We are a regional plant-protection service. We lend spraying equipment to growers from about forty depots, and want to tender for an agricultural spraying drone with four rotors, for small fields and terraces that tractors cannot reach.

1. We expect to take 600 aircraft a year, at a middle price: neither a toy nor a flagship.
2. It must carry 10 litres (10 kg) of spray liquid. Take-off mass must stay below the aviation authority's 25 kg limit.
3. Full thrust must be at least 1.5 times the take-off weight.
4. Our depots charge lithium packs of 44.4 V nominal. A hover with a full tank may draw no more than 3.8 kW, so that the field generators keep up.
5. A full tank must be sprayed in one flight, within 6 minutes, with at least a fifth of the charge left on landing. Spray must reach the lower leaves, and must not drip after shut-off.
6. It flies from our level landing boards. Everything, turning propellers included, must stay within a 1.5 m square.
7. One person must pack it by hand, without tools, into a van bay 800 x 800 mm and 650 mm high.
8. The battery must be changed without tools, and it must be impossible to connect it the wrong way round.
9. The tank must come off for cleaning with ordinary hand tools, without taking the aircraft's structure apart.
10. Our filling funnels have a 38 mm spout.
11. It works in dust and light rain, is splashed with crop chemicals and is rinsed after work.
12. The pilot needs a live view from the aircraft and satellite position hold.

The maker should be a general equipment firm with its own machine shop, assembly and test area, and regular suppliers of castings, mouldings, pressings, sheet metal, rubber, composites, extrusions, welded work, electronics and standard parts.

# The design

**What each rotor must lift**

I estimate 9.4 kg for the empty aircraft and 4.2 kg for the battery. With 10 kg of liquid, take-off mass is 23.6 kg. Each rotor then hovers at 23.6 x 9.81 / 4 = 58 N, and the thrust target asks for 87 N. For landing I take twice the weight, 116 N on each of four legs.

**Four discs inside 1.5 metres**

The rotors stand 550 mm from the centre, so neighbours are 778 mm apart. With 584 mm propellers the swept square is 778 + 584 = 1,362 mm, and the discs pass 194 mm apart.

Ideal hover power rises as diameter falls. A 500 mm propeller would need about 17% more, which breaks the 3.8 kW limit. A 700 mm propeller would still fit the square, but its blades would reach past the fold when laid back along a stowed arm. The 584 mm blades end short of it.

I estimate 1.56 N m at 4,960 rpm in a full hover. That is 810 W at each shaft and 3.24 kW in all; motor, controller and wiring losses bring it to about 3.8 kW. A direct-drive 6218 motor of 180 KV gives 0.053 N m per ampere, so its 35 A rating, less 1.2 A of idle current, is 1.8 N m. Hover uses 87% of that. The controller is limited to 55 A, for which I take 2.8 N m, and thrust follows torque: 58 x 2.8 / 1.56 = 104 N.

**Folding with a nozzle under each arm**

A separate spray boom would need its own folds. A nozzle under each rotor needs a drop tube and a hose, and the downwash carries the spray into the crop. But the nozzle reaches 277 mm below the arm's axis, and that settles the fold. Folded down, it would point into the tank. Folded up, the pod would stand about 770 mm high. So each arm swings sideways through 120 degrees on an upright pin, with its nozzle still hanging. The pods then lie at most 291 mm from the centre lines, and with 53 mm of cage beyond, the package is 689 mm square.

**Locking the fold against lift**

Peak thrust bends the fold with 104 x 0.281 = 29 N m. A latch opposite the pin would lie at mid-height, as the pin does, where it resists lift poorly. A ribbed sleeve with an M48 x 2 thread grips all round instead: it screws onto the fixed hinge half, and its lip draws the swinging half against it. About 5 N m by hand should give 800 N. Acting 22.75 mm from the rim, that balances 18 N m, just above the 16 N m of a hover. Beyond it the lip carries the load, up to 29 / 0.02275 = 1.3 kN, or 3 MPa of mean shear. An O-ring under the sleeve's mouth resists loosening. The hinge halves are 7075-T6, turned and then milled.

**Arms and centre frame**

The arms are 40 x 37 mm phenolic laminate tube with a black carbon-fibre finish. At the outer clamp they see 45 N m; with a section modulus of 1,683 mm3 that is 27 MPa. Two milled clamps hold each arm 45 mm apart between two 2.5 mm plates, so the outer one bears 104 x 479 / 45 = 1.1 kN. A dowel at each end of the arm sets its length and keeps the rotor upright.

**Pods and blades**

The die-cast A380 mount clamps the tube, carries the motor and houses the controller, whose heat goes into an aluminium cover. Air passes through the motor, the deck and two slots in that cover. At 2,400 mounts a year a die pays for this shape.

The blades fold on 5 mm shoulder screws. Two link plates tie opposite blades together, so their estimated 2.4 kN pull at peak speed does not load the hub. A brass bush spreads it over 8 x 8 mm of PA6-GF30, at 38 MPa. Diagonal rotors turn the same way and neighbours opposite ways, which balances their torque.

**Tank, battery and legs as one stack**

The tank hangs between four splayed legs, with the battery in a bay on its top and the pump beneath, so the heavy items stay near the centre. At the 2 g of a landing, the 15.8 kg of tank, pump, liquid and battery puts 78 N on each tank clamp. A landing bends each leg with 11 N m at its socket, or 30 MPa.

Rotational moulding suits a 10-litre HDPE tank at 600 a year and needs no costly blow mould. Its shrinkage varies, so the tray and pump plate have 6.5 mm holes for M4 screws, under large washers.

**Spray and supply lines**

Liquid runs from the sump through a strainer to a 4 L/min pump, then through three tees to four nozzles with anti-drip valves. Size 015 tips pass 0.6 L/min each at 3 bar, so 10 litres last 4.2 minutes. The filler bore is 42 mm.

The 16 Ah pack holds 710 Wh. Its leads end in recessed sockets for shrouded pins of 8 and 10 mm, which cannot be crossed. Arm leads run inside the tubes, in a braided sleeve across the fold, with slack coiled in the outer tube.

**Choosing processes for 600 aircraft**

Shells (ASA), cages, blades and skid tees are injection moulded, with draft. Lock sleeves, mount caps and tank clamps start as their own 6063-T6 extrusions, which leaves less machining. Laminate plates are routed, tubes sawn, and aluminium sheet pieces laser-cut from 5052-H32. Motors, controllers, pump, fittings and avionics are bought.

**Assembly and cleaning**

Arms are built first and clamped between the plates. Lower shell, legs, equipped tank and skids follow. Pod leads are drawn through the arms before the pods are clamped on; canopy, propellers and battery come last. For cleaning, remove the battery, part the hoses and the pump plug, and take out four M5 screws. The tank then drops 45 mm and slides out lengthwise between the skids.

**Check against the brief**

1. Volume: the processes suit 600 a year. Price: not costed; pieces and assembly have to be priced before the tender.
2. Payload: met, 10 litres. Take-off mass: 23.6 kg by estimate, to be confirmed by weighing.
3. Thrust: 4 x 104 / 231.5 = 1.8 times the weight by estimate; to be tested on a thrust stand. It falls as the pack drains.
4. Voltage: met, 44.4 V. Hover power: 3.8 kW by estimate, with no margin, so mass or drive losses must come down before release; to be tested.
5. Spraying: 4.2 minutes at 3 bar. Even 5 minutes at full hover power uses 317 of 710 Wh. Flow, charge left, leaf cover and dripping are to be tested.
6. Square: met, 1,362 of 1,500 mm.
7. Van bay: met, 689 x 689 x 566 mm in 800 x 800 x 650 mm. Whether everyone can give the sleeve 5 N m by hand is to be tested.
8. Battery: met, with a strap and two unlike plugs.
9. Tank removal: met, four screws.
10. Funnel: met, 42 mm bore for a 38 mm spout.
11. Weather and chemicals: lapped shell and grommets; to be tested.
12. Camera and satellite antenna: fitted; live view and position hold to be tested.

The main weak spot is arm stiffness. At an assumed 8 GPa, a hover lifts the rotor by about 6 mm; the arm's natural frequency has to be worked out against the rotors' speed, and the resulting vibration must be tested. The fold has little preload to spare above hover, so stronger thrust works the joint and can unscrew the sleeve, which only friction holds. Before release the sleeve needs a catch that opens by hand. That need is missed: the model has no such catch. It must hold at whatever angle 5 N m leaves the sleeve. The ribs stand 45 degrees apart, which is 0.25 mm of thread, so turning back to the nearest one would lose the preload. A finer catch and its room on the arm have to be worked out, and its grip under vibration has to be tested. The antenna mast rings at an estimated 50 Hz, below the rotors' speed, and they pass through that on starting. What this does to the mast's stress is still to be calculated. The battery plugs are the only isolator, and hands reach them between the propellers. So the flight controller must be set to lock the motors against starting: the lock has to set itself at power-up and after each landing, and lift only at the pilot's radio command, given once everyone is clear. The design doesn't specify this setting yet. It must be added before release, and is to be tested with the propellers off. The outlet elbow hangs 53 mm above the floor, so the aircraft needs the level boards.

design.py (build123d, millimetres) builds the pieces and their assembly, and ends with product, the parts list, where each made piece names the folder of its shop programs. Its other words: bodies: what moves as one, the first standing still; joins: how the copies of a body hold; joints: a tree, each at 0 in the pose drawn; after: joints that move first; holds_by: the pair that keeps a setting, or hand, or load; stops: copies that meet at the end of a range; cables: drawn only; order: each copy with the way it comes from, and how far; show: about six seconds of the product at work; comes_out: pulls right out; carries: the load of its use; yearly: how many are made in a year; spec: the ratings, loads, sizes and flows of such a product; drives: what moves each axis; tools: tool points with their payload; balances: it walks, flies, swims or balances. Part 1 of 4:

FILE: design.py
"""Four-rotor crop sprayer for 10 litres: folding carbon arms, folding blades, a nozzle under each rotor."""

import functools
import math

from build123d import *


def sin(degrees):
    return math.sin(math.radians(degrees))


def cos(degrees):
    return math.cos(math.radians(degrees))


def tan(degrees):
    return math.tan(math.radians(degrees))


def corners(x, y):
    return [(x, y), (-x, y), (-x, -y), (x, -y)]


def circle_of(radius, angles):
    return [(radius * cos(a), radius * sin(a)) for a in angles]


UP, DOWN = (Align.CENTER, Align.CENTER, Align.MIN), (Align.CENTER, Align.CENTER, Align.MAX)
DIAGONALS = (-45, 45, 135, 225)
M3_CORE, M3_CLOSE, M3_CLEAR, M3_SINK, M4_CORE, M4_CLEAR, M5_CLEAR = 2.5, 3.1, 3.4, 6.8, 3.3, 4.5, 5.5
BOND, GRIP = 0.1, 0.975  # glue gap, on the diameter; bore of a rubber ring, as a share of its tube

# Arms: radii from the aircraft's centre
ARM_Z = 437
ROTOR_R, FOLD_R, ROOT_R = 550, 269, 64
ARM_D, ARM_BORE = 40, 37
CLIP_RADII, CLIP_W, CLIP_WALL, CLIP_DROP = (210, 410), 5, 2, 32
FOLD_ANGLE = 120
DOWEL_D, DOWEL_L, DOWEL_PRESS, DOWEL_PLAY = 3, 6, 0.01, 0.03  # one at each end of an arm sets its length and keeps the rotor upright

# Centre frame: heights from the arms' axes
CLAMP_RADII, CLAMP_T, CLAMP_W, CLAMP_H, CLAMP_GAP, CLAMP_BOLT_Y, CLAMP_THREAD = (71, 116), 10, 54, 22.5, 0.6, 23.5, 7
CLAMP_EAR, CLAMP_TOP_W, CLAMP_TOP_Y = 14, 40, 16
PLATE_T, PLATE_HALF, PLATE_REACH, PLATE_TAB, PLATE_ROUND = 2.5, 97, 121, 28, 4
PLATE_TOP = CLAMP_H + PLATE_T
OPENING_D, LEAD_HOLE, SCALLOP_R = 120, 32, 13
SPACER_D, SPACER_EDGE, SPACER_THREAD, SPACER_FAR, SPACER_NEAR = 6, 0.3, 9, 78, 15
SHELL_POSTS, SIDE_POSTS = corners(SPACER_FAR, SPACER_NEAR), corners(SPACER_NEAR, SPACER_FAR)
POST_H = 6
ACCESS_W, ACCESS_HOLE, ACCESS_HOLE_Y = 64, 12, 38

# Shell. A level: height, half length, half width, reach of the arm bosses, their half width, corner radius
SHELL_WALL, SHELL_DRAFT, SKIRT_H = 2.5, 2, 20
LAP_H, LAP_T, LAP_PLAY, LAP_DRAFT = 4, 1.1, 0.3, 1  # the canopy laps over a tongue on the lower shell
SHELL_X, SHELL_Y, SHELL_REACH, SHELL_BOSS = 104, 107, 126, 34
SEAM_LEVEL = (0, SHELL_X, SHELL_Y, SHELL_REACH, SHELL_BOSS, 4)
SKIRT = [size - SKIRT_H * tan(SHELL_DRAFT) for size in SEAM_LEVEL[1:5]]
SHELL_FLOOR = PLATE_TOP + POST_H + SHELL_WALL
CANOPY_LEVELS = [SEAM_LEVEL, (SKIRT_H, *SKIRT, 4), (26, 101, 103, 124.8, 32.5, 4.5), (31, 94, 93, 121.5, 30, 6), (34.5, 82, 78, 108, 26, 7), (37, 66, 60, 87, 23, 7), (39, 46, 38, 60, 20, 6)]
BELLY_LEVELS = [SEAM_LEVEL, (-SKIRT_H, *SKIRT, 4), (-26, 102.5, 105.5, 125, 33, 4), (-30.5, 100.5, 103, 123.5, 32, 5), (-SHELL_FLOOR, 95, 97.5, 119, 28, 5)]
CROWN_ROWS = [(-97, 33, 24), (-82, 37, 39), (-45, 43, 49), (0, 45, 52), (45, 43, 50), (82, 37, 41), (97, 33, 24)]  # x, half width, height
CROWN_CAMBER, CROWN_RUN, CROWN_DROP, CROWN_BLEND = 3, 17, 19, 2
FLANK_ENDS, FLANK_END = corners(25, 55) + corners(76.5, 43), (5, 16, 30)  # where the flanks of the arm bosses run into the crown
WELL_D, WELL_FLOOR, WELL_BLEND = 7.5, 2, 1.25  # wells for the canopy's screws and their sealing washers
COLLAR_D, COLLAR_NECK, COLLAR_T, COLLAR_DEEP = 54, 45, 3, 4
LEG_HOLE, LEG_HOLE_H, LEG_HOLE_DRAFT, LEG_HOLE_OUT, LEG_SEAL_D = 31, 12, 4, 1.4, 33

# Folding joint: x from the plane in which it parts
NECK_D, HINGE_BORE, SPIGOT_BORE, BORE_EDGE, BORE_EDGE_FROM, BORE_FLARE = 45.5, 26, 29, 0.8, 45, 2
LOCK_D, LOCK_PITCH, LOCK_L, LOCK_RELIEF, LOCK_TRAVEL, THREAD_X = 48, 2, 10, 3.15, 42, -11
RING_BORE, RING_CORD, RING_SQUEEZE = 45, 2, 0.3  # the O-ring in the thread's relief
INNER_NECK, OUTER_NECK, INNER_SPIGOT, OUTER_SPIGOT = 26, 14, 30, 56
INNER_END, OUTER_END = -INNER_NECK - INNER_SPIGOT, OUTER_NECK + OUTER_SPIGOT
INNER_SCREW_X, OUTER_SCREW_X = -46, 63
PIN_D, PIN_L, PIN_Y, PIN_GRIP = 4, 20, 17, 0.04
FLAT_Y, FLAT_W, FLAT_DEEP = 15, 12, 3  # flats round the pin's ends
LUG_L, LUG_Y, LUG_EDGE, TONGUE_W, TONGUE_PLAY, SLOT_DEEP, POCKET_DEEP, POCKET_Y = 5, 13, 1.5, 10, 0.1, 7, 10.5, 9
STOP_OFF = 5  # from the pin to the tongue's flat back, and to the bevel that it meets when folded
SLEEVE_D, SLEEVE_RIB_D, SLEEVE_RIBS, SLEEVE_RIB_W, SLEEVE_LIP = 52, 55, 8, 6, 3
SLEEVE_START, SLEEVE_END = 1 - INNER_NECK, OUTER_NECK + SLEEVE_LIP
SLEEVE_THREAD_X, SLEEVE_GUIDE_X, SLEEVE_PLAY, LIP_PLAY, SLEEVE_EDGE = -20.5, -6, 0.1, 0.4, 1.5
COIL_START, COIL_L, COIL_R, COIL_TURNS = 360, 110, 14, 2  # the leads' slack in the outer tube
BRAID_D, BRAID_FROM, BRAID_TO = 13, -60, 60  # the braided sleeve round the leads

# Motor pod: x from the rotor's axis, heights from the arm's axis
TUB_R, TUB_TOP, TUB_BOTTOM, TUB_WALL, DECK_T, CAST_DRAFT = 36, 9, -25, 2.5, 3, 2
CRADLE_X, TUBE_END_X, CRADLE_WALL, CRADLE_GAP = -73, -38.5, 3, 0.4
EAR_Y, EAR_H, CAP_EAR_T, CAP_L, CAP_GROOVE_W, CAP_GROOVE_Z = 30, 8, 4, 33, 4, 21
MOUNT_THREAD, GATE_PAD, MOUNT_DOWEL_X = 8, (8, 2.6), -57
CAP_XS = (-63, -51)
CAP_SCREWS = [(x, y) for x in CAP_XS for y in (-26, 26)]
COVER_SCREW_R = 30
COVER_SCREWS = circle_of(COVER_SCREW_R, DIAGONALS)
WINDOW_D, WINDOW_Z, PHASE_HOLE, PHASE_X = 16, -9, 13, 22
DECK_HOLES = [(0, 0), *circle_of(PHASE_X, (0, 90, 180, 270))]  # under the shaft, and under each of the motor's air windows
COVER_D, COVER_T, COVER_VENT, COVER_VENT_Y = 70, 2, (28, 10), 23
CAGE_FLOOR, CAGE_T, CAGE_TOP, CAGE_LOW_R, CAGE_HIGH_R, CAGE_BAND = -39, 3, 33, 46, 49, 4
BAR_W, BAR_T, BAR_ANGLES = 5, 3.6, [-67.5 + 27 * k for k in range(6)]
STEM_D, STEM_END, STEM_DEEP, STEM_TOP, STEM_RIB = 17, -87, 26, TUB_BOTTOM - COVER_T, 2.2
DROP_D, DROP_BORE, DROP_L, DROP_SLOT = 12, 8, 142, (-38, -72, 6.4)  # slot for the hose: from, to, width
NOZZLE_Z = STEM_END + STEM_DEEP - DROP_L
ESC, ESC_X, MOTOR_PLUG_L, MOTOR_PLUG_PITCH = (50, 30, 18), 3, 6, 5.4  # speed controller
POD_LEADS = [(-3.2, -1, 5.2), (3.2, -1, 5.2), (0, -5.5, 2)]  # its plus, minus and throttle leads in the window: y, z, diameter

# Motor 6218
MOTOR_D, MOTOR_H, MOTOR_BASE = 70, 32, 5
STATOR_D, STATOR_H, SLOTS, POLES, WINDING_END, WINDING_BORE = 62, 18, 24, 28, 2, 40
SHAFT_D, BEARING_D, BEARING_W, RACE_D, BEARING_ZS = 10, 22, 6, 13.8, (2, 20)  # bearings 6900
SHIELD_D, SHIELD_DEEP = 19, 0.4
CIRCLIP_T, CIRCLIP_GROOVE, CIRCLIP_SLOT, CIRCLIP_BACK, CIRCLIP_LUG, CIRCLIP_LUG_W, CIRCLIP_GAP, CIRCLIP_HOLE = 1, 9.6, 1.1, 1.8, 3.3, 3, 2.4, 1.5  # DIN 471 10 x 1 on the shaft's lower end
CIRCLIP_Z = BEARING_ZS[0] - CIRCLIP_T
MOTOR_SCREWS, HUB_SCREWS = circle_of(17, DIAGONALS), circle_of(13, DIAGONALS)

# Propeller 23 x 8.8. A row: x from the pivot, leading edge, trailing edge, thickness, pitch angle
PROP_D, PIVOT_X, POST_X, POST_L = 584, 30, 16, 10
HUB_D, HUB_H, HUB_EDGE, HUB_SINK, HUB_SINK_D = 40, 10, 0.4, 3.5, 6.5
HUB_BORE_DEEP, HUB_PILOT_D, HUB_PILOT_PLAY, PIVOT_D, PIVOT_PLAY = 5, 6, 0.02, 5, 0.02
WASHER_T, NUT_WASHER_T, ROOT_D, ROOT_T, LINK_T, LINK_W, LINK_WAIST = 1, 0.8, 20, 6, 3, 18, 14
HOLDER_H = POST_L + 2 * LINK_T
BUSH_D, BUSH_BORE, BUSH_L, BUSH_EDGE, ROOT_SEAT_D, ROOT_SEAT_FOOT = 8, 5.04, POST_L - 2 * WASHER_T, 0.3, 12, 15  # the bush in a blade's eye, and the washers' seats round it
BLADE_ROWS = [(2, 9, -9, 4.8, 0), (12, 11, -12, 5.7, 2), (25, 12.5, -18.5, 5.4, 12), (43, 14.5, -27.5, 4.7, 20), (66, 17, -33.5, 4.4, 20), (100, 17.5, -31, 4, 16),
              (150, 15.5, -24, 3.4, 12), (200, 13, -16.5, 2.7, 9), (238, 11, -10.5, 2.1, 8), (255, 9, -8, 1.8, 7), (PROP_D / 2 - PIVOT_X, 4, -6.5, 1.5, 7)]
BLADE_EDGE, BLADE_FORWARD, BLADE_BACK = 0.8, 116, 117  # either way it folds until it meets a post
ROTOR_ANGLES = (90, -90, -105, 98)
ROTOR_HANDS = (1, -1, 1, -1)  # diagonal rotors turn the same way, or it could not hold its heading

# Landing gear: z along the leg from the underside of the bottom plate
LEG_X, LEG_Y, LEG_SPLAY, LEG_D, LEG_BORE = 48, 88, 15, 20, 17
SKID_D, SKID_BORE, SKID_L, FOAM_D, FOAM_BORE, FOAM_L, FOAM_X = 16, 13, 378, 32, 15.4, 76, 141
LEG_RUN = (ARM_Z - PLATE_TOP - FOAM_D / 2) / cos(LEG_SPLAY)
SOCKET_D, SOCKET_L, SOCKET_HEAD, FLANGE_D, FLANGE_Z, FLANGE_T = 26, 32, 14, 34, -13.5, 2
SOCKET_SCREWS, SOCKET_THREAD = circle_of(6, (90, 210, 330)), 8.6
TEE_D, TEE_L, TEE_STEM_D, TEE_H, TEE_SEAT, TEE_SCREW, TEE_EAR, TEE_BOSS = 22, 20, 25, 35, 11, (15.5, 30), 5, 11.5
LEG_L = LEG_RUN - SOCKET_HEAD - TEE_SEAT
PINCH_SLIT, PINCH_W, PINCH_TIP = 3, 12, 4
BRACE_Z, BRACE_L, BRACE_D, BRACE_PINCH_Y, BRACE_SCREW_Z = -173, 22, 25, -16.5, 7
BRACE_FOOT, BRACE_FOOT_W, BRACE_EAR_T, BRACE_EAR_X, BRACE_EAR_END = 15.5, 14, 4, 17.5, 23  # the ear carries the tank screw beside the leg
LEG_CLIP_Z, LEG_CLIP_DROP = -90, 18
END_CAP_D, END_CAP_L, END_CAP_T = 21, 13, 3

# Tank: heights from the floor of the battery bay. A facet: a point on it, and the turn and rise of its normal
TANK_Z, TANK_WALL, TANK_ROUND, HUMP_H, HUMP_X, TANK_DEEP = 295, 3, 14, 48, 99, 184
FILLER_X, FILLER_Z, FILLER_LEAN = 154, 26, 30  # the filler leans out from under the camera
TANK_FACETS = [((0, 0, HUMP_H), 0, 90), ((0, 0, -TANK_DEEP), 0, -90), ((0, 114, 0), 90, LEG_SPLAY), ((0, 60, -168), 90, -57), ((-138, 0, -60), 180, 3), ((-138, 0, -70), 180, -6),
               ((-104, 0, 0), 180, 45), ((-103, 102, -15), 133, -7), ((186, 0, 0), 0, 3), ((156, 0, -72), 0, -31), ((122, 114, 0), 40, 6), ((FILLER_X, 0, FILLER_Z), 0, 90 - FILLER_LEAN), ((0, 98, 26), 90, 65)]
TANK_BLEND = 2  # the melt rounds the corners inside the tank
NUT_HEAD, INSERT_PRESS, INSERT_TOOTH, INSERT_ROOM = 1.5, 0.4, 0.16, 1.5
FLOAT_HOLE, ANCHOR_SLOT = 6.5, 5.5  # room for the tank's shrinkage: 2.5 either way between the screws of tray or pump plate, 1.5 on an anchor
TANK_WASHER_D, TANK_WASHER_BORE, TANK_WASHER_T = 12, 4.3, 1.6  # DIN 7349 M4, over those wide holes
TANK_INSERT, CLAMP_INSERT = (4, 6.4, 8, NUT_HEAD), (5, 8.5, 12, 0)  # thread, outside, length, height of the collar
GROOVE_OUT, GROOVE_IN, GROOVE_FLANKS = 12, BRACE_EAR_END + 3, (16, 7)
SUMP_X, WELD_FLANGE_T, WELD_PLAY = 60, 3, 0.2
FILLER_D, FILLER_PITCH, FILLER_L, FILLER_RELIEF, FILLER_BORE, FILLER_HOLE, FILLER_FLANGE = FILLER_NECK = 52, 3, 20, 5, 42, 46, 56
SUMP_D, SUMP_PITCH, SUMP_L, SUMP_RELIEF, SUMP_BORE, SUMP_HOLE, SUMP_FLANGE = SUMP_NECK = 28, 2, 22, 4.15, 19, 23, 36
FILLER_CAP_D, FILLER_CAP_DEEP, FILLER_CAP_T, VENT_D, FLUTES, FLUTE_D, FLUTE_DEEP, FLUTE_L = 60, 17, 3, 4, 12, 10, 1.5, 13
GASKET_D, GASKET_T, GASKET_SQUEEZE = FILLER_D + 0.8, 2, 0.3  # it sticks in the cap
SUMP_CAP_D, SUMP_CAP_H, SUMP_CAP_FLOOR, G14, G14_PITCH = 38, 26, 9, 13.16, 1.337
SUMP_FLUTES, SUMP_FLUTE_DEEP, SUMP_FLUTE_L = 8, 2.5, 19
SUMP_CAP_Z = -TANK_DEEP - SUMP_L - GASKET_T + GASKET_SQUEEZE - SUMP_CAP_FLOOR
BATTERY, BATTERY_X = (190, 152, 65), -2  # a 12S 16 Ah pack: two stacks of six cells side by side
BATTERY_PAD, BATTERY_PAD_Y = (136, 50, 6), BATTERY[1] / 4  # a pad under each stack keeps it off the tray's screws
TRAY_T, TRAY_L, TRAY_W, TRAY_SCREWS = 2, 192, 130, corners(78, 47)
TRAY_SLOTS, TRAY_SLOT = [(x, y) for x in range(-70, 71, 20) for y in (-17, 17)], (26, 6)
STRAP_X, STRAP_W, STRAP_T, ANCHOR_Y, ANCHOR_SPAN, ANCHOR_W, ANCHOR_T = 4, 22, 1.2, 88, 38, 6, 3
PUMP_X, PUMP_L, PUMP_AXIS, PUMP_PORT_X, PUMP_PORT_Y, PUMP_PLATE_T = -36, 108, -24, -40, 41, 3
PUMP_SCREWS, PUMP_NUTS = corners(14, 20), corners(62, 18)
PUMP_Z = TANK_Z - TANK_DEEP - NUT_HEAD - PUMP_PLATE_T

# Electrics
BOARD_W, BOARD_T, BOARD_HOLE, BOARD_POST_H, BOARD_ROUND, BOARD_TURN, MAIN_PAD_X, PUMP_PAD_Y = 80, 2, 34, 12, 4, 45, 9.5, 10
MAIN_LEAD_D, PUMP_LEAD_D, GROMMET_D, GROMMET_LIP = 8, 4, 39, 2.2
BODY_LEADS = [(-MAIN_PAD_X, 0, MAIN_LEAD_D), (MAIN_PAD_X, 0, MAIN_LEAD_D), (0, PUMP_PAD_Y, PUMP_LEAD_D)]
BOARD_Z = BOARD_POST_H - CLAMP_H
BOARD_POSTS = circle_of(BOARD_HOLE * math.sqrt(2), (0, 90, 180, 270))
XT90, XT90_PITCH, XT90_PIN_Y, XT90_MOUTH, XT90_HOLE, MAIN_HOLE, LINK_SOCKET_Y = (23, 20.8, 10.4), 10.9, 21.4, 46, 3.8, 6.5, 36
PILOT, PILOT_Z, PILOT_PAD = (50, 40, 13), PLATE_TOP + PLATE_T, 2  # flight controller
PILOT_PORTS = [(0, -14), (0, 14), (180, -14), (180, 14), (0, -7), (0, 0), (0, 7), (90, 0), (270, 0)]  # side, place along it
RECEIVER, RECEIVER_Y = (30, 16, 8), -65
MAST_R, MAST_D, MAST_L, MAST_DEEP, MAST_FOOT, MAST_CLAMP_T, MAST_PINCH_Z = 170, 4, 88, 8, 31, 10, -27  # the mast rings below the rotor speed of an empty hover
SEAT_D, SEAT_H, ANTENNA_D, ANTENNA_H = 26, 12, 50, 14
MAST_TOP = MAST_FOOT - MAST_DEEP + MAST_L
BRACKET_T, BRACKET_W, BRACKET_TOP, BRACKET_H, BRACKET_SCREW_Y, BRACKET_HOLE_Z, BRACKET_ROUND = 1.5, 76, -2, 17, 32, -10, 4
SHELF_W, SHELF_L, SHELF_Z, SHELF_ROUND, SHELF_SCREWS = 30, 26, -23, 3, [(16, -8), (16, 8)]
LAMP_Y, ANTENNA_LEAD_Y, LEAD_D = -22, -46, 8  # these holes pass a signal plug
LEAD_TURN, FUSE, FUSE_Y, FUSE_Z = ARM_Z - 60, (16, 50, 12), -49, ARM_Z - 57  # the fuse hangs clear of the battery's strap
AERIAL_X, AERIAL_Z, AERIAL_D = -46, -8, 6.5

# Hose fittings and plugs that hang in their lines
TEE_REACH, TEE_DEEP, PUSH_COLLAR, UNION_L = 19, 10, 2.5, 26
TEE_STOP = TEE_REACH - TEE_DEEP
SIDE_TEE, FEED_TEE_Y, UNION_AT, UNION_DIP = (0, -165, 183), 84, (-35, 0, -71), 50
BULLET_L, RED_PLUG, RED_PLUG_WAY, BLACK_PLUG, PUMP_PLUG, PUMP_PLUG_L = 25, (-62, -143, 288), (-8, -9, -45), (-65, 66, 379), (-20, 142, 275), 14
RED_PIN, BLACK_PIN, BULLET_DEEP, BULLET_WALL = 8, 10, 14, 1.25  # two sizes, so that the poles cannot be crossed

# Where the groups lie
CENTRE = Pos(0, 0, ARM_Z)
ARMS = [Rot(0, 0, angle) * CENTRE for angle in DIAGONALS]
FOLDS = [arm * Pos(FOLD_R, 0, 0) for arm in ARMS]
PODS = [arm * Pos(ROTOR_R, 0, 0) for arm in ARMS]
MOTORS = [pod * Pos(0, 0, TUB_TOP) for pod in PODS]
ROTORS = [motor * Rot(0, 0, angle) for motor, angle in zip(MOTORS, ROTOR_ANGLES)]
PIVOTS = [rotor * Rot(0, 0, turn) * Pos(PIVOT_X, 0, MOTOR_H + HUB_H + LINK_T) for rotor in ROTORS for turn in (0, 180)]
SIDES = [Rot(0, 0, 0), Rot(0, 0, 180)]
LEG_TOPS = [side * Pos(x, -LEG_Y, ARM_Z - PLATE_TOP) for side in SIDES for x in (-LEG_X, LEG_X)]
LEGS = [top * Rot(-LEG_SPLAY, 0, 0) for top in LEG_TOPS]
BRACES = [leg * Pos(0, 0, BRACE_Z) * Rot(0, 180 * (k % 2), 0) for k, leg in enumerate(LEGS)]
SKIDS = [leg * Pos(LEG_X, 0, -LEG_RUN) for leg in LEGS[::2]]
TEES = [leg * Pos(0, 0, -LEG_RUN) for leg in LEGS]
TANK = Pos(0, 0, TANK_Z)
PUMP = Pos(PUMP_X, 0, PUMP_Z)
REAR_WALL = Pos(SHELL_X, 0, 0) * Rot(0, SHELL_DRAFT, 0)
SIDE_WALL = Pos(AERIAL_X, -SHELL_Y, 0) * Rot(90 + SHELL_DRAFT, 0, 0) * Pos(0, AERIAL_Z, 0)
BRACKET = CENTRE * REAR_WALL
ALONG_X, ALONG_Y, OVER = Rot(0, 90, 0), Rot(-90, 0, 0), Rot(180, 0, 0)
BRACE_NUTS = [brace * Pos(BRACE_EAR_X, BRACE_FOOT, 0) * Rot(90, 0, 0) for brace in BRACES]
TRAY_NUTS = [TANK * Pos(BATTERY_X + x, y, 0) for x, y in TRAY_SCREWS]
ANCHOR_NUTS = [TANK * Pos(STRAP_X + x, y, 0) for x, y in corners(ANCHOR_SPAN / 2, ANCHOR_Y)]
BELLY_NUTS = [TANK * Pos(PUMP_X + x, y, -TANK_DEEP) * OVER for x, y in PUMP_NUTS]
TANK_NUTS = TRAY_NUTS + ANCHOR_NUTS + BELLY_NUTS
INSERTS = [(TANK.inverse() * place, sizes) for places, sizes in ((BRACE_NUTS, CLAMP_INSERT), (TANK_NUTS, TANK_INSERT)) for place in places]
FILLER = Pos(FILLER_X, 0, FILLER_Z) * Rot(0, FILLER_LEAN, 0)
SOCKET_HOLES = [tuple((top * Pos(x, y, 0)).position)[:2] for top in LEG_TOPS for x, y in SOCKET_SCREWS]
CLAMP_HOLES, TOP_HOLES = ([tuple((arm * Pos(r, side * y, 0)).position)[:2] for arm in ARMS for r in CLAMP_RADII for side in (-1, 1)] for y in (CLAMP_BOLT_Y, CLAMP_TOP_Y))


def turned(points, axis=Axis.Z):
    """A solid of revolution from its half section: (radius, height) about Z, (length, radius) about X."""
    with BuildPart() as solid:
        with BuildSketch(Plane.XZ):
            Polygon(*points, align=None)
        revolve(axis=axis)
    return solid.part


def tube(outside, bore, length):
    with BuildPart() as piece:
        with BuildSketch():
            Circle(outside / 2)
            Circle(bore / 2, mode=Mode.SUBTRACT)
        extrude(amount=length)
    return piece.part


# ---------------------------------------------------------------- shell
def star(half_x, half_y, reach, boss):
    """The corners of the body's plan: four flat sides, and a boss for an arm between each two."""
    step = boss * math.sqrt(2)
    quarter = [(half_x, half_x - step), ((reach + boss) * cos(45), (reach - boss) * cos(45)), ((reach - boss) * cos(45), (reach + boss) * cos(45)), (half_y - step, half_y)]
    half = quarter + [(-x, y) for x, y in reversed(quarter)]
    return half + [(-x, -y) for x, y in half]


def shell_body(levels, wall=0):
    """The solid through these levels; with a wall, the room inside it."""
    sections = []
    for k, (z, *sizes, radius) in enumerate(levels):
        below, above = levels[max(k - 1, 0)], levels[min(k + 1, len(levels) - 1)]
        leans = [math.atan2(a - b, abs(above[0] - below[0])) * (k > 1) for a, b in zip(below[1:5], above[1:5])]
        drop = wall if k == len(levels) - 1 else wall * math.sin(sum(leans) / len(leans))
        with BuildSketch(Plane.XY.offset(z - math.copysign(drop, z))) as section:
            Polygon(*star(*[size - (wall - drop * math.sin(lean)) / math.cos(lean) for size, lean in zip(sizes, leans)]), align=None)
            fillet(section.vertices(), radius - wall / 2)
        sections.append(section.sketch)
    with BuildPart() as body:
        loft(sections[:2], ruled=True)  # the drafted skirt
        loft(sections[1:])  # the shoulder
    return body.part


def crown_body(wall=0):
    """The raised panel that arches along the canopy."""
    sections = []
    for k, (x, half, top) in enumerate(CROWN_ROWS):
        before, after = CROWN_ROWS[max(k - 1, 0)], CROWN_ROWS[min(k + 1, len(CROWN_ROWS) - 1)]
        top -= wall * math.hypot(1, (after[2] - before[2]) / (after[0] - before[0]))
        half -= wall / 2
        with BuildSketch(Plane.YZ.offset(x)) as section:
            with BuildLine():
                ThreePointArc((-half, top - CROWN_CAMBER), (0, top), (half, top - CROWN_CAMBER))
                Polyline((half, top - CROWN_CAMBER), (half + CROWN_RUN, top - CROWN_DROP), (-half - CROWN_RUN, top - CROWN_DROP), (-half, top - CROWN_CAMBER))
            make_face()
            fillet(section.vertices().group_by(Axis.Y)[-1], 8 - wall)
        sections.append(section.sketch)
    with BuildPart() as crown:
        loft(sections)
    return crown.part


def arm_openings():
    with BuildPart() as openings:
        with Locations(*[Rot(0, 0, angle) * Pos(PLATE_REACH - 5, 0, 0) * ALONG_X for angle in DIAGONALS]):
            Cylinder(COLLAR_NECK / 2, 120, align=UP)
    return openings.part


def lap_body(inset, height, draft):
    """What lies this far inside the seam's outline, from the seam upward."""
    sections = []
    for z in (0, height):
        with BuildSketch(Plane.XY.offset(z)) as section:
            Polygon(*star(*[size - inset - z * tan(draft) for size in SEAM_LEVEL[1:5]]), align=None)
            fillet(section.vertices(), SEAM_LEVEL[5] - inset / 2)
        sections.append(section.sketch)
    with BuildPart() as body:
        loft(sections, ruled=True)
    return body.part


def shell_tongue():
    """It stands on the lower shell's rim from collar to collar; water that runs off the canopy would have to climb it."""
    with BuildPart() as tongue:
        add(lap_body(LAP_T + LAP_PLAY, LAP_H, LAP_DRAFT))
        add(lap_body(SHELL_WALL, LAP_H, -LAP_DRAFT), mode=Mode.SUBTRACT)
        with PolarLocations(SHELL_REACH, 4, 45):
            Box(COLLAR_NECK, COLLAR_NECK, 4 * LAP_H, mode=Mode.SUBTRACT)
    return tongue.part


@functools.cache
def canopy_skin():
    """The crown's foot is blended into the shoulder, from one flank of an arm boss to the next."""
    with BuildPart() as ends:
        with Locations(*[(x, y, PLATE_TOP) for x, y in FLANK_ENDS]):
            Box(*FLANK_END, align=UP)
    with BuildPart() as skin:
        add(shell_body(CANOPY_LEVELS))
        add(crown_body())
        foot, flanks = Compound(skin.edges(Select.NEW)), skin.part & ends.part
        add(ends.part, mode=Mode.SUBTRACT)
        fillet(skin.edges().filter_by(lambda e: foot.distance_to(e @ 0.5) < 0.01), CROWN_BLEND)
        add(flanks)
        with Locations(*[(x, y, PLATE_TOP + POST_H + WELL_FLOOR) for x, y in SHELL_POSTS]):
            Cone(WELL_D / 2, WELL_D / 2 + 0.5, 15, align=UP, mode=Mode.SUBTRACT)
            Cylinder(M3_CLEAR / 2, WELL_FLOOR, align=DOWN, mode=Mode.SUBTRACT)
    return skin.part


@functools.cache
def canopy_room():
    with BuildPart() as room:
        add(shell_body(CANOPY_LEVELS, SHELL_WALL))
        add(crown_body(SHELL_WALL))
        add(lap_body(LAP_T, LAP_H + LAP_PLAY, LAP_DRAFT))
        with Locations(*[(x, y, PLATE_TOP + POST_H) for x, y in SHELL_POSTS]):
            Cone(WELL_D / 2 + 1.5, WELL_D / 2 + 2, 15, align=UP, mode=Mode.SUBTRACT)  # screw bosses
        fillet(room.edges(Select.NEW), WELL_BLEND)
    return room.part


def make_canopy():
    with BuildPart() as canopy:
        add(canopy_skin())
        add(canopy_room(), mode=Mode.SUBTRACT)
        add(arm_openings(), mode=Mode.SUBTRACT)
    return canopy.part


def belly_holes():
    """What the mould opens in the lower shell's floor: for the legs, the leads and the screws."""
    with BuildPart() as holes:
        with Locations(*[(x, y, -SHELL_FLOOR - 1) for x, y in corners(LEG_X, LEG_Y + LEG_HOLE_OUT)]):
            Cone(LEG_HOLE / 2, LEG_HOLE / 2 - LEG_HOLE_H * tan(LEG_HOLE_DRAFT), LEG_HOLE_H, align=UP)
        with Locations((0, 0, -SHELL_FLOOR - 1)):
            Cylinder(LEAD_HOLE / 2, SHELL_WALL + 1, align=UP)
            with Locations(*SHELL_POSTS):
                Cylinder(M3_CLEAR / 2, SHELL_WALL + 1, align=UP)
    return holes.part


WALL_HOLES = [(REAR_WALL * Pos(0, y, BRACKET_HOLE_Z) * ALONG_X, d) for y, d in ((-BRACKET_SCREW_Y, M3_CLEAR), (BRACKET_SCREW_Y, M3_CLEAR), (0, LEAD_D), (LAMP_Y, LEAD_D), (ANTENNA_LEAD_Y, LEAD_D))] + [(SIDE_WALL, AERIAL_D)]


def make_lower_shell():
    with BuildPart() as shell:
        add(shell_body(BELLY_LEVELS))
        add(shell_body(BELLY_LEVELS, SHELL_WALL), mode=Mode.SUBTRACT)
        add(arm_openings(), mode=Mode.SUBTRACT)
        add(belly_holes(), mode=Mode.SUBTRACT)
        add(shell_tongue())
        for place, d in WALL_HOLES:
            with Locations(place):
                Cylinder(d / 2, 4 * SHELL_WALL, mode=Mode.SUBTRACT)
    return shell.part


def make_root_collar():
    bore = GRIP * ARM_D / 2
    with BuildPart() as collar:
        add(turned([(bore, -COLLAR_DEEP), (COLLAR_NECK / 2, -COLLAR_DEEP), (COLLAR_NECK / 2, 0), (COLLAR_D / 2, 0), (COLLAR_D / 2, COLLAR_T), (bore, COLLAR_T)]))
        fillet(collar.edges().group_by(Axis.Z)[-1].sort_by(SortBy.LENGTH)[-1], 2)
    return collar.part


def make_leg_seal():
    """Closed-cell foam between a leg socket and its hole in the shell; its top is cut to the leg's splay"""
    with BuildPart() as seal:
        with Locations((0, 0, FLANGE_Z)):
            add(tube(LEG_SEAL_D, GRIP * SOCKET_D, SOCKET_L))
        split(bisect_by=Plane(Rot(LEG_SPLAY, 0, 0)), keep=Keep.BOTTOM)
    return seal.part


# ---------------------------------------------------------------- centre frame
def plate_outline():
    with BuildSketch() as outline:
        Polygon(*star(PLATE_HALF - 3, PLATE_HALF, PLATE_REACH, PLATE_TAB), align=None)
        fillet(outline.vertices(), PLATE_ROUND)
    return outline.sketch


def make_bottom_plate():
    with BuildPart() as plate:
        with BuildSketch():
            add(plate_outline())
            Circle(LEAD_HOLE / 2, mode=Mode.SUBTRACT)
            with Locations(*CLAMP_HOLES, *SHELL_POSTS, *SIDE_POSTS, *BOARD_POSTS):
                Circle(M3_CLEAR / 2, mode=Mode.SUBTRACT)
            with Locations(*SOCKET_HOLES):
                Circle(M4_CLEAR / 2, mode=Mode.SUBTRACT)
        extrude(amount=PLATE_T)
    return plate.part


def make_top_plate():
    with BuildPart() as plate:
        with BuildSketch() as outline:
            Polygon(*star(PLATE_HALF - 9, PLATE_HALF - 9, PLATE_REACH, PLATE_TAB), align=None)
            with Locations(*corners(LEG_X, LEG_Y)):
                Circle(SCALLOP_R, mode=Mode.SUBTRACT)  # the driver reaches the leg sockets' screws here
            fillet(outline.vertices(), PLATE_ROUND)
            Circle(OPENING_D / 2, mode=Mode.SUBTRACT)
            with Locations(*TOP_HOLES, *SHELL_POSTS, *SIDE_POSTS):
                Circle(M3_CLEAR / 2, mode=Mode.SUBTRACT)
        extrude(amount=PLATE_T)
    return plate.part


def make_access_plate():
    end_x, end_y = SPACER_NEAR + 6, SPACER_FAR + 6
    side = [(end_x, -end_y), (end_x, -OPENING_D / 2), (ACCESS_W / 2, -PILOT[1] / 2 - 5), (ACCESS_W / 2, PILOT[1] / 2 + 5), (end_x, OPENING_D / 2), (end_x, end_y)]
    with BuildPart() as plate:
        with BuildSketch() as outline:
            Polygon(*side, *[(-x, -y) for x, y in side], align=None)
            fillet(outline.vertices(), PLATE_ROUND + 1)
            with Locations((0, ACCESS_HOLE_Y), (0, -ACCESS_HOLE_Y)):
                Circle(ACCESS_HOLE / 2, mode=Mode.SUBTRACT)
            with Locations(*SIDE_POSTS):
                Circle(M3_CLEAR / 2, mode=Mode.SUBTRACT)
        extrude(amount=PLATE_T)
    return plate.part


def clamp_outline():
    with BuildSketch() as outline:
        with Locations((0, CLAMP_GAP / 2)):
            Rectangle(CLAMP_W, CLAMP_H - CLAMP_GAP / 2, align=(Align.CENTER, Align.MIN))
        Circle(ARM_D / 2, mode=Mode.SUBTRACT)
        chamfer(outline.vertices().group_by(Axis.Y)[0], 0.5)
    return outline.sketch


CLAMP_BORES = [Pos(x, 0, 0) * ALONG_Y for x in (-CLAMP_BOLT_Y, CLAMP_BOLT_Y)]


def make_upper_clamp():
    """Half of a tube clamp; the tube runs along z."""
    with BuildPart() as clamp:
        extrude(clamp_outline(), amount=CLAMP_T / 2, both=True)
        with Locations(*[(side * (CLAMP_TOP_W + CLAMP_W) / 2, CLAMP_EAR) for side in (-1, 1)]):
            Box(CLAMP_W, CLAMP_H, CLAMP_T, align=(Align.CENTER, Align.MIN, Align.CENTER), mode=Mode.SUBTRACT)  # shoulders for the bolts' heads
        with Locations(*CLAMP_BORES):
            Cylinder(M3_CLEAR / 2, CLAMP_H, align=UP, mode=Mode.SUBTRACT)
        with Locations(*[Pos(x, CLAMP_H, 0) * ALONG_Y for x in (-CLAMP_TOP_Y, CLAMP_TOP_Y)]):
            Cylinder(1.5, CLAMP_THREAD, align=DOWN, mode=Mode.SUBTRACT)  # M3, for the top plate
    return clamp.part


def make_lower_clamp():
    """The other half, tapped M3 from both sides, with the seat of the arm's dowel."""
    with BuildPart() as clamp:
        extrude(clamp_outline(), amount=CLAMP_T / 2, both=True)
        with Locations(*CLAMP_BORES):
            Cylinder(M3_CORE / 2, CLAMP_H, align=UP, mode=Mode.SUBTRACT)
            with Locations((0, 0, CLAMP_GAP / 2), (0, 0, CLAMP_H - CLAMP_THREAD)):
                Cylinder(1.5, CLAMP_THREAD, align=UP, mode=Mode.SUBTRACT)
        with Locations(ALONG_Y):
            Cylinder((DOWEL_D - DOWEL_PRESS) / 2, CLAMP_H, align=UP, mode=Mode.SUBTRACT)
    return clamp.part


def make_spacer():
    with BuildPart() as spacer:
        Cylinder(SPACER_D / 2, 2 * CLAMP_H)
        chamfer(spacer.edges().filter_by(GeomType.CIRCLE), SPACER_EDGE)
        for end in (Pos(0, 0, CLAMP_H), Pos(0, 0, -CLAMP_H) * OVER):
            with Locations(end):
                Cylinder(1.5, SPACER_THREAD, align=DOWN, mode=Mode.SUBTRACT)  # M3
    return spacer.part


# ---------------------------------------------------------------- arms
INNER_TUBE_L = FOLD_R - INNER_NECK - ROOT_R
OUTER_TUBE_L = ROTOR_R + TUBE_END_X - 1 - FOLD_R - OUTER_NECK
INNER_TUBE_HOLE, OUTER_TUBE_HOLE = FOLD_R + INNER_SCREW_X - ROOT_R, OUTER_SCREW_X - OUTER_NECK
INNER_TUBE_DOWEL, OUTER_TUBE_DOWEL = CLAMP_RADII[0] - ROOT_R, ROTOR_R + MOUNT_DOWEL_X - FOLD_R - OUTER_NECK


def drilled_tube(outside, bore, length, holes, d=M3_CLEAR):
    """A tube along z with holes for M3 across it, along x."""
    with BuildPart() as piece:
        add(tube(outside, bore, length))
        with Locations(*[Pos(0, 0, z) * ALONG_X for z in holes]):
            Cylinder(d / 2, 2 * outside, mode=Mode.SUBTRACT)
    return piece.part


def arm_tube(length, screws, dowel):
    """The holes for the hinge's screws lie in one plane with the dowel's, which is in the underside."""
    with BuildPart() as piece:
        add(drilled_tube(ARM_D, ARM_BORE, length, [screws], M3_CLOSE))
        with Locations(Pos(0, 0, dowel) * ALONG_X):
            Cylinder((DOWEL_D + DOWEL_PLAY) / 2, ARM_D, align=UP, mode=Mode.SUBTRACT)
    return piece.part


def make_inner_tube():
    return arm_tube(INNER_TUBE_L, INNER_TUBE_HOLE, INNER_TUBE_DOWEL)


def make_outer_tube():
    return arm_tube(OUTER_TUBE_L, OUTER_TUBE_HOLE, OUTER_TUBE_DOWEL)


SPIGOT_R = (ARM_BORE - BOND) / 2
THREAD_END = THREAD_X - LOCK_L
RELIEF_END = THREAD_END - LOCK_RELIEF
INNER_OUTSIDE = [(INNER_END, SPIGOT_R - 0.8), (INNER_END + 0.8, SPIGOT_R), (-INNER_NECK, SPIGOT_R), (-INNER_NECK, LOCK_D / 2 - 0.5), (0.5 - INNER_NECK, LOCK_D / 2),
                 (RELIEF_END, LOCK_D / 2), (RELIEF_END, RING_BORE / 2), (THREAD_END, RING_BORE / 2), (THREAD_END, LOCK_D / 2),
                 (THREAD_X - (LOCK_D - NECK_D) / 2, LOCK_D / 2), (THREAD_X, NECK_D / 2), (LUG_L - LUG_EDGE, NECK_D / 2), (LUG_L, NECK_D / 2 - LUG_EDGE)]
INNER_INSIDE = [(LUG_L, HINGE_BORE / 2 + BORE_FLARE), (LUG_L - BORE_FLARE, HINGE_BORE / 2), (THREAD_X, HINGE_BORE / 2), (THREAD_X - 4, SPIGOT_BORE / 2), (INNER_END + 0.8, SPIGOT_BORE / 2), (INNER_END, SPIGOT_BORE / 2 + 0.8)]
OUTER_OUTSIDE = [(OUTER_END, SPIGOT_R - 0.8), (OUTER_END - 0.8, SPIGOT_R), (OUTER_NECK, SPIGOT_R), (OUTER_NECK, NECK_D / 2 - 0.5), (OUTER_NECK - 0.5, NECK_D / 2), (LUG_EDGE - LUG_L, NECK_D / 2), (-LUG_L, NECK_D / 2 - LUG_EDGE)]
OUTER_INSIDE = [(-LUG_L, HINGE_BORE / 2 + BORE_FLARE), (BORE_FLARE - LUG_L, HINGE_BORE / 2), (POCKET_DEEP, HINGE_BORE / 2), (POCKET_DEEP + 4, SPIGOT_BORE / 2), (OUTER_END - 0.8, SPIGOT_BORE / 2), (OUTER_END, SPIGOT_BORE / 2 + 0.8)]


def hinge_face():
    """What is milled off a hinge half's end, seen along the arm (y, z): all but the inner half's two cheeks."""
    with BuildSketch() as face:
        Circle(NECK_D / 2 + 3)
        with Locations((LUG_Y, 0)):
            Rectangle(SLEEVE_D, PIN_L, align=(Align.MIN, Align.CENTER), mode=Mode.SUBTRACT)
    return face.sketch


def bore_edge():
    """The chamfer between a hinge half's face and its bore, which the leads slide over; it runs out beside the lugs."""
    with BuildPart() as edge:
        with BuildSketch(Plane(Rot(BORE_EDGE_FROM, 0, 0))):
            with Locations((0, HINGE_BORE / 2 - BORE_EDGE)):
                RegularPolygon(2 * BORE_EDGE, 4)
        revolve(axis=Axis.X, revolution_arc=360 - 2 * BORE_EDGE_FROM)
    return edge.part


def make_inner_hinge():
    """The fixed half of the fold: a spigot, the thread M48 x 2 for the sleeve, and two cheeks"""
    with BuildPart() as hinge:
        add(turned(INNER_OUTSIDE + INNER_INSIDE, Axis.X))
        extrude(Plane.YZ * hinge_face(), amount=LUG_L, mode=Mode.SUBTRACT)
        with BuildSketch(Plane.YZ):
            with Locations(*[(FLAT_Y + FLAT_W / 2, side * (PIN_L + FLAT_W) / 2) for side in (-1, 1)]):
                SlotCenterToCenter(FLAT_W, FLAT_W)
        extrude(amount=-FLAT_DEEP, mode=Mode.SUBTRACT)
        with Locations((-SLOT_DEEP, 0, 0)):
            Box(SLOT_DEEP + LUG_L, SLEEVE_D, TONGUE_W + 2 * TONGUE_PLAY, align=(Align.MIN, Align.MIN, Align.CENTER), mode=Mode.SUBTRACT)
        with Locations(Pos(0, PIN_Y, 0) * Rot(0, 0, FOLD_ANGLE)):  # the bevel on which the folded tongue stops
            Box(SLEEVE_D, STOP_OFF, TONGUE_W + 2 * TONGUE_PLAY, align=(Align.MIN, Align.MIN, Align.CENTER), mode=Mode.SUBTRACT)
        add(bore_edge(), mode=Mode.SUBTRACT)
        with Locations((0, PIN_Y, 0)):
            Cylinder(PIN_D / 2, SLEEVE_D, mode=Mode.SUBTRACT)
        with Locations((INNER_SCREW_X, 0, 0)):
            Cylinder(1.5, SLEEVE_D, mode=Mode.SUBTRACT)  # M3
    return hinge.part


def make_outer_hinge():
    """The swinging half: a tongue, the shoulder for the sleeve's lip, and a spigot"""
    with BuildPart() as hinge:
        add(turned(OUTER_OUTSIDE + OUTER_INSIDE, Axis.X))
        for floor, start in ((0, -SLEEVE_D / 2), (POCKET_DEEP, POCKET_Y)):  # the face, then room for the cheeks
            with BuildSketch(Plane.YZ.offset(floor)):
                with Locations((start, 0)):
                    Rectangle(SLEEVE_D, SLEEVE_D, align=(Align.MIN, Align.CENTER))
                Rectangle(SLEEVE_D, TONGUE_W, align=(Align.MIN, Align.CENTER), mode=Mode.SUBTRACT)
            extrude(amount=-floor - LUG_L, mode=Mode.SUBTRACT)
        with Locations((POCKET_DEEP, PIN_Y + STOP_OFF, 0)):  # the tongue's flat back
            Box(SLEEVE_D, STOP_OFF, TONGUE_W, align=(Align.MAX, Align.MIN, Align.CENTER), mode=Mode.SUBTRACT)
        add(bore_edge(), mode=Mode.SUBTRACT)
        with Locations((0, PIN_Y, 0)):
            Cylinder(PIN_D / 2, SLEEVE_D, mode=Mode.SUBTRACT)
        with Locations((OUTER_SCREW_X, 0, 0)):
            Cylinder(1.5, SLEEVE_D, mode=Mode.SUBTRACT)  # M3
    return hinge.part


def sleeve_outline():
    with BuildSketch() as outline:
        Circle(SLEEVE_D / 2)
        with PolarLocations(0, SLEEVE_RIBS):
            Rectangle(SLEEVE_RIB_D, SLEEVE_RIB_W, align=(Align.MIN, Align.CENTER))
        Circle(SLEEVE_RIB_D / 2, mode=Mode.INTERSECT)
        fillet(outline.vertices(), 0.6)
    return outline.sketch


SLEEVE_BORE, SLEEVE_MOUTH = (NECK_D + SLEEVE_PLAY) / 2, RING_BORE / 2 + RING_CORD - RING_SQUEEZE
SLEEVE_INSIDE = [(SLEEVE_START, SLEEVE_MOUTH + 0.5), (SLEEVE_START + 1.2, SLEEVE_MOUTH), (SLEEVE_THREAD_X, SLEEVE_MOUTH), (SLEEVE_THREAD_X, LOCK_D / 2), (SLEEVE_GUIDE_X - LOCK_RELIEF, LOCK_D / 2),
                 (SLEEVE_GUIDE_X - LOCK_RELIEF, SLEEVE_MOUTH), (SLEEVE_GUIDE_X, SLEEVE_MOUTH), (SLEEVE_GUIDE_X, SLEEVE_BORE + 0.1), (SLEEVE_GUIDE_X + 0.5, SLEEVE_BORE),
                 (OUTER_NECK, SLEEVE_BORE), (OUTER_NECK, (ARM_D + LIP_PLAY) / 2), (SLEEVE_END, (ARM_D + LIP_PLAY) / 2)]

def make_lock_sleeve():
    """A union nut: it screws onto the fixed half, and its lip draws the swinging half against that half's face, with 800 N at 5 N m.
    Its mouth squeezes an O-ring, whose drag keeps it from working loose."""
    edge, rib = SLEEVE_RIB_D / 2 - SLEEVE_EDGE - 0.5, SLEEVE_RIB_D / 2 + 0.5
    with BuildPart() as sleeve:
        extrude(Plane.YZ.offset(SLEEVE_START) * sleeve_outline(), amount=SLEEVE_END - SLEEVE_START, dir=(1, 0, 0))
        add(turned([*SLEEVE_INSIDE, (SLEEVE_END, edge), (SLEEVE_END - SLEEVE_EDGE - 1, rib), (SLEEVE_START + SLEEVE_EDGE + 1, rib), (SLEEVE_START, edge)], Axis.X), mode=Mode.INTERSECT)
    return sleeve.part


def hose_clip(round_d, drop):
    """A rubber ring that grips a tube, with an eye for a 6 mm hose at x = drop."""
    with BuildPart() as clip:
        with BuildSketch():
            Circle(round_d / 2 + CLIP_WALL)
            Rectangle(drop, 4, align=(Align.MIN, Align.CENTER))
            with Locations((drop, 0)):
                Circle(3.2 + CLIP_WALL)
                Circle(3.2, mode=Mode.SUBTRACT)
            Circle(GRIP * round_d / 2, mode=Mode.SUBTRACT)
        extrude(amount=CLIP_W / 2, both=True)
    return clip.part


def make_arm_clip():
    return hose_clip(ARM_D, CLIP_DROP)


def make_leg_clip():
    return hose_clip(LEG_D, LEG_CLIP_DROP)


# ---------------------------------------------------------------- pods
@functools.cache
def mount_casting():
    """The motor mount as it leaves the die, which parts at the cradle's top face."""
    part, lean, outside = -CRADLE_GAP, tan(CAST_DRAFT), ARM_D / 2 + CRADLE_WALL
    inside, deep = TUB_R - TUB_WALL - 0.5, TUB_TOP - DECK_T - TUB_BOTTOM
    with BuildPart() as room:
        with Locations((0, 0, TUB_BOTTOM)):
            Cone(inside, inside - deep * lean, deep, align=UP)
        with BuildSketch(Plane.XY.offset(TUB_BOTTOM + deep)):
            with PolarLocations(COVER_SCREW_R + 3, 4, 45):
                SlotCenterToCenter(6, 6.4 + 2 * deep * lean)
        extrude(amount=-deep, taper=CAST_DRAFT, mode=Mode.SUBTRACT)  # bosses for the cover
    with BuildPart() as cradle:
        with BuildSketch(Plane.XY.offset(part)):
            with Locations((CRADLE_X, 0)):
                Rectangle(-CRADLE_X - TUB_R / 2, 2 * outside + 4, align=(Align.MIN, Align.CENTER))
        extrude(amount=-outside - 1, taper=CAST_DRAFT)
        with Locations(Pos(CRADLE_X, 0, 0) * ALONG_X):
            Cylinder(outside, -CRADLE_X, align=UP, mode=Mode.INTERSECT)
        with BuildSketch(Plane.XY.offset(part)):
            with Locations(((CAP_SCREWS[0][0] + CAP_SCREWS[-1][0]) / 2, 0)):
                RectangleRounded(22, 2 * EAR_Y + 1, 4)
        extrude(amount=-EAR_H, taper=CAST_DRAFT)
    with BuildPart() as wall:  # it closes the tube's end
        with BuildSketch(Plane.XY.offset(part)):
            with Locations((TUBE_END_X, 0)):
                Rectangle(3.2, 2 * outside + 4, align=(Align.MIN, Align.CENTER))
        extrude(amount=outside + 1, taper=CAST_DRAFT)
        with Locations(Pos(CRADLE_X, 0, 0) * ALONG_X):
            Cylinder(outside, -CRADLE_X, align=UP, mode=Mode.INTERSECT)
    with BuildPart() as mount:
        add(turned([(0, TUB_BOTTOM), (TUB_R - 0.6, TUB_BOTTOM), (TUB_R, part), (TUB_R - 0.3, TUB_TOP - 1), (TUB_R - 1.3, TUB_TOP), (0, TUB_TOP)]))
        add(cradle.part)
        add(wall.part)
        with Locations((TUB_R + 0.2, 0, part)):
            Box(2, GATE_PAD[0], GATE_PAD[1], align=(Align.MAX, Align.CENTER, Align.MIN))  # the gate is trimmed on this pad
        with BuildSketch(Plane.XY.offset(part)):  # a neck from that wall to the tub, over the leads' window
            with Locations((TUBE_END_X + 1, 0)):
                Rectangle(10, WINDOW_D + 14, align=(Align.MIN, Align.CENTER))
        extrude(amount=TUB_TOP - 3, taper=CAST_DRAFT)
        add(room.part, mode=Mode.SUBTRACT)
        add(cradle_seat(), mode=Mode.SUBTRACT)
        with Locations(*[(TUBE_END_X + 5.8, side * 16, part - CRADLE_WALL) for side in (-1, 1)]):
            Cone(2.6, 1.9, part - CRADLE_WALL - TUB_BOTTOM, align=DOWN, mode=Mode.SUBTRACT)  # these core out the cradle's root
    return mount.part


def cradle_seat():
    with BuildPart() as seat:
        with Locations(Pos(CRADLE_X - 60, 0, 0) * ALONG_X):
            Cylinder(ARM_D / 2, 70 - CRADLE_X + TUBE_END_X, align=UP)
        split(bisect_by=Plane((TUBE_END_X, 0, -CRADLE_GAP), z_dir=(cos(CAST_DRAFT), 0, -sin(CAST_DRAFT))), keep=Keep.BOTTOM)
    return seat.part


def make_motor_mount():
    with BuildPart() as mount:
        add(mount_casting())
        with Locations((0, 0, TUB_TOP)):
            with Locations(*MOTOR_SCREWS):
                Cylinder(M4_CLEAR / 2, DECK_T, align=DOWN, mode=Mode.SUBTRACT)
            with Locations(*DECK_HOLES):
                Cylinder(PHASE_HOLE / 2, DECK_T, align=DOWN, mode=Mode.SUBTRACT)
        with Locations(*[(x, y, TUB_BOTTOM) for x, y in COVER_SCREWS]):
            Cylinder(1.5, MOUNT_THREAD, align=UP, mode=Mode.SUBTRACT)  # M3
        with Locations(*CAP_SCREWS):
            Cylinder(1.5, 3 * EAR_H, mode=Mode.SUBTRACT)  # M3
        with Locations(Pos(-TUB_R, 0, WINDOW_Z) * ALONG_X):
            Cylinder(WINDOW_D / 2, 16, mode=Mode.SUBTRACT)
        with Locations((MOUNT_DOWEL_X, 0)):
            Cylinder((DOWEL_D - DOWEL_PRESS) / 2, ARM_D, align=DOWN, mode=Mode.SUBTRACT)
    return mount.part


def mount_cap_outline():
    with BuildSketch() as outline:
        Circle(ARM_D / 2 + CRADLE_WALL)
        Rectangle(2 * EAR_Y, 2 * (CRADLE_GAP + CAP_EAR_T))
        Circle(ARM_D / 2, mode=Mode.SUBTRACT)
        split(bisect_by=Plane((0, CRADLE_GAP, 0), z_dir=(0, 1, 0)))
        fillet(outline.vertices(), 0.5)
    return outline.sketch


def make_mount_cap():
    with BuildPart() as cap:
        extrude(Plane.YZ.offset(CRADLE_X) * mount_cap_outline(), amount=CAP_L, dir=(1, 0, 0))
        with Locations(*CAP_SCREWS):
            Cylinder(M3_CLEAR / 2, 3 * CAP_EAR_T, mode=Mode.SUBTRACT)
        with Locations(*[(x, 0, CAP_GROOVE_Z) for x in CAP_XS]):
            Box(CAP_GROOVE_W, ARM_D, CRADLE_WALL, align=UP, mode=Mode.SUBTRACT)  # two grooves leave three ribs on its back
    return cap.part


def make_pod_cover():
    with BuildPart() as cover:
        with BuildSketch():
            Circle(COVER_D / 2)
            with Locations(*COVER_SCREWS):
                Circle(M3_CLEAR / 2, mode=Mode.SUBTRACT)
            with Locations((0, COVER_VENT_Y), (0, -COVER_VENT_Y)):
                SlotOverall(*COVER_VENT, mode=Mode.SUBTRACT)  # the motor's air passes the controller and leaves here, and so does water
        extrude(amount=COVER_T)
    return cover.part


def band(radius, start, end):
    """A strip of the cage, on an arc between two angles."""
    with BuildSketch() as strip:
        with BuildLine():
            arc = CenterArc((0, 0), radius, start, end - start)
        SlotArc(arc, CAGE_BAND)
    return strip.sketch


def bar_section():
    """A lens, so that the leaning bar has draft all round."""
    with BuildSketch() as section:
        with BuildLine():
            for side in (-1, 1):
                SagittaArc((0, -BAR_W / 2), (0, BAR_W / 2), side * BAR_T / 2)
        make_face()
    return section.sketch


def make_pod_cage():
    floor_top, ring = CAGE_FLOOR + CAGE_T, CAGE_TOP - CAGE_T
    lean = (CAGE_HIGH_R - CAGE_LOW_R) / (ring - floor_top)
    first, last = BAR_ANGLES[0] - 4, BAR_ANGLES[-1] + 4
    with BuildPart() as cage:
        with BuildSketch(Plane.XY.offset(CAGE_FLOOR)):
            Circle(32)
            Circle(28, mode=Mode.SUBTRACT)
            Circle(STEM_D / 2 + 3)
            add(band(CAGE_LOW_R - CAGE_BAND / 2, first, last))
            with PolarLocations(0, 4, 45):
                Rectangle(30, CAGE_BAND + 2, align=(Align.MIN, Align.CENTER))
            with Locations(*[Rot(0, 0, a) * Pos(30, 0) for a in BAR_ANGLES]):
                Rectangle(CAGE_LOW_R - 32, BAR_W, align=(Align.MIN, Align.CENTER))
            with Locations(*COVER_SCREWS):
                Circle(4.5)
        extrude(amount=CAGE_T)
        extrude(Plane.XY.offset(ring) * band(CAGE_HIGH_R + CAGE_BAND / 2, first, last), amount=CAGE_T, dir=(0, 0, 1))
        for angle in BAR_ANGLES:
            with BuildSketch(Plane.XY.offset(CAGE_FLOOR)):
                with PolarLocations(CAGE_LOW_R - CAGE_T * lean, 1, angle):
                    add(bar_section())
            extrude(amount=(CAGE_TOP - CAGE_FLOOR) * math.hypot(1, lean), dir=Vector(lean * cos(angle), lean * sin(angle), 1).normalized())
        with Locations(*[(x, y, floor_top) for x, y in COVER_SCREWS]):
            Cone(4, 3.7, STEM_TOP - floor_top, align=UP)
        with BuildSketch(Plane.XY.offset(floor_top)):
            with PolarLocations(0, 2, 45, 180):
                Rectangle(2 * COVER_SCREW_R, STEM_RIB)
            Circle(STEM_D / 2 + 0.7)
        extrude(amount=STEM_TOP - floor_top, taper=1)  # ribs lead a knock on the nozzle into the screws
        with Locations(*[(x, y, CAGE_FLOOR) for x, y in COVER_SCREWS]):
            Cone(M3_CLEAR / 2, M3_CLEAR / 2 + 0.15, STEM_TOP - CAGE_FLOOR, align=UP, mode=Mode.SUBTRACT)
        add(turned([(0, STEM_END), (STEM_D / 2 - 0.5, STEM_END), (STEM_D / 2, STEM_END + 0.5), (STEM_D / 2 + 0.7, CAGE_FLOOR), (0, CAGE_FLOOR)]))
        for hollow in cage_hollows():
            add(hollow, mode=Mode.SUBTRACT)
    return cage.part


def cage_hollows():
    """The socket for the drop tube, and the core above it."""
    seat, bore = STEM_END + STEM_DEEP, (DROP_D + BOND) / 2
    return (turned([(0, STEM_END), (bore + 0.7, STEM_END), (bore + 0.25, STEM_END + 0.5), (bore, seat), (0, seat)]),
            turned([(0, seat + CAGE_T), (bore, seat + CAGE_T), (bore + 0.5, STEM_TOP), (0, STEM_TOP)]))


def make_drop_tube():
    start, end, width = DROP_SLOT
    with BuildPart() as drop:
        with Locations((0, 0, -DROP_L)):
            add(tube(DROP_D, DROP_BORE, DROP_L))
        with BuildSketch(Plane.YZ):
            with Locations((0, (start + end) / 2)):
                SlotOverall(start - end, width, rotation=90)
        extrude(amount=-DROP_D, mode=Mode.SUBTRACT)
    return drop.part


# ---------------------------------------------------------------- propellers
HUB_PILOT_R = (HUB_PILOT_D - HUB_PILOT_PLAY) / 2
HUB_TOP = [(HUB_D / 2, HUB_H - HUB_EDGE), (HUB_D / 2 - HUB_EDGE, HUB_H), (HUB_PILOT_R, HUB_H), (HUB_PILOT_R, HUB_H + HOLDER_H - HUB_EDGE), (HUB_PILOT_R - HUB_EDGE, HUB_H + HOLDER_H)]


def make_blade_hub():
    """Its bore takes the bell's pilot, and its own pilot centres both link plates."""
    with BuildPart() as hub:
        add(turned([(0, HUB_BORE_DEEP), (SHAFT_D / 2, HUB_BORE_DEEP), (SHAFT_D / 2, HUB_EDGE), (SHAFT_D / 2 + HUB_EDGE, 0), (HUB_D / 2 - HUB_EDGE, 0), (HUB_D / 2, HUB_EDGE), *HUB_TOP, (0, HUB_H + HOLDER_H)]))
        with Locations((POST_X, 0), (-POST_X, 0)):
            Cylinder(1.5, HUB_H, align=UP, mode=Mode.SUBTRACT)  # M3
        with Locations(*[(x, y, HUB_H) for x, y in HUB_SCREWS]):
            CounterBoreHole(M3_CLEAR / 2, HUB_SINK_D / 2, HUB_SINK)
    return hub.part


def make_link_plate():
    with BuildPart() as link:
        with BuildSketch() as outline:
            Rectangle(2 * PIVOT_X, LINK_WAIST)
            with Locations((PIVOT_X, 0), (-PIVOT_X, 0)):
                Circle(LINK_W / 2)
            fillet(outline.vertices().filter_by(lambda v: abs(abs(v.Y) - LINK_WAIST / 2) < 0.01), 8)
            with Locations((PIVOT_X, 0), (-PIVOT_X, 0)):
                Circle((PIVOT_D + PIVOT_PLAY) / 2, mode=Mode.SUBTRACT)
            with Locations((POST_X, 0), (-POST_X, 0)):
                Circle(M3_CLEAR / 2, mode=Mode.SUBTRACT)
        extrude(amount=LINK_T)
        with Locations(OVER):
            CounterSinkHole(HUB_PILOT_D / 2, HUB_PILOT_D / 2 + HUB_EDGE, counter_sink_angle=90)
    return link.part


def blade(hand):
    """One folding blade; hand 1 turns anticlockwise seen from above. Its neck runs flush into the eye."""
    sections = []
    for x, lead, trail, thick, pitch in BLADE_ROWS:
        points = []
        for side, shares in ((0.68, (1, 0.8, 0.55, 0.3, 0.12, 0.03, 0)), (-0.32, (0.03, 0.12, 0.3, 0.55, 0.8, 1))):
            for share in shares:
                y, belly = lead + (trail - lead) * share, side if pitch > 5 else math.copysign(0.5, side)
                fullness = 2.6 * math.sqrt(share) * (1 - share)
                points.append((x, hand * y, y * tan(pitch) + belly * (thick - BLADE_EDGE / 2) * fullness + math.copysign(BLADE_EDGE / 2, side) * math.sqrt(share)))
        sections.append(Face(Wire([Edge.make_spline(points, parameters=list(range(len(points)))), Edge.make_line(points[-1], points[0])])))
    with BuildPart() as piece:
        loft(sections)
        face = [(ROOT_D / 2 - 0.05, ROOT_T / 2), (ROOT_SEAT_FOOT / 2, ROOT_T / 2), (ROOT_SEAT_D / 2, BUSH_L / 2), (0, BUSH_L / 2)]
        add(turned([*[(r, -z) for r, z in reversed(face)], (ROOT_D / 2, 0), *face]))
        Cylinder(BUSH_D / 2, BUSH_L, mode=Mode.SUBTRACT)
    return piece.part


def make_blade_ccw():
    return blade(1)


def make_blade_cw():
    return blade(-1)
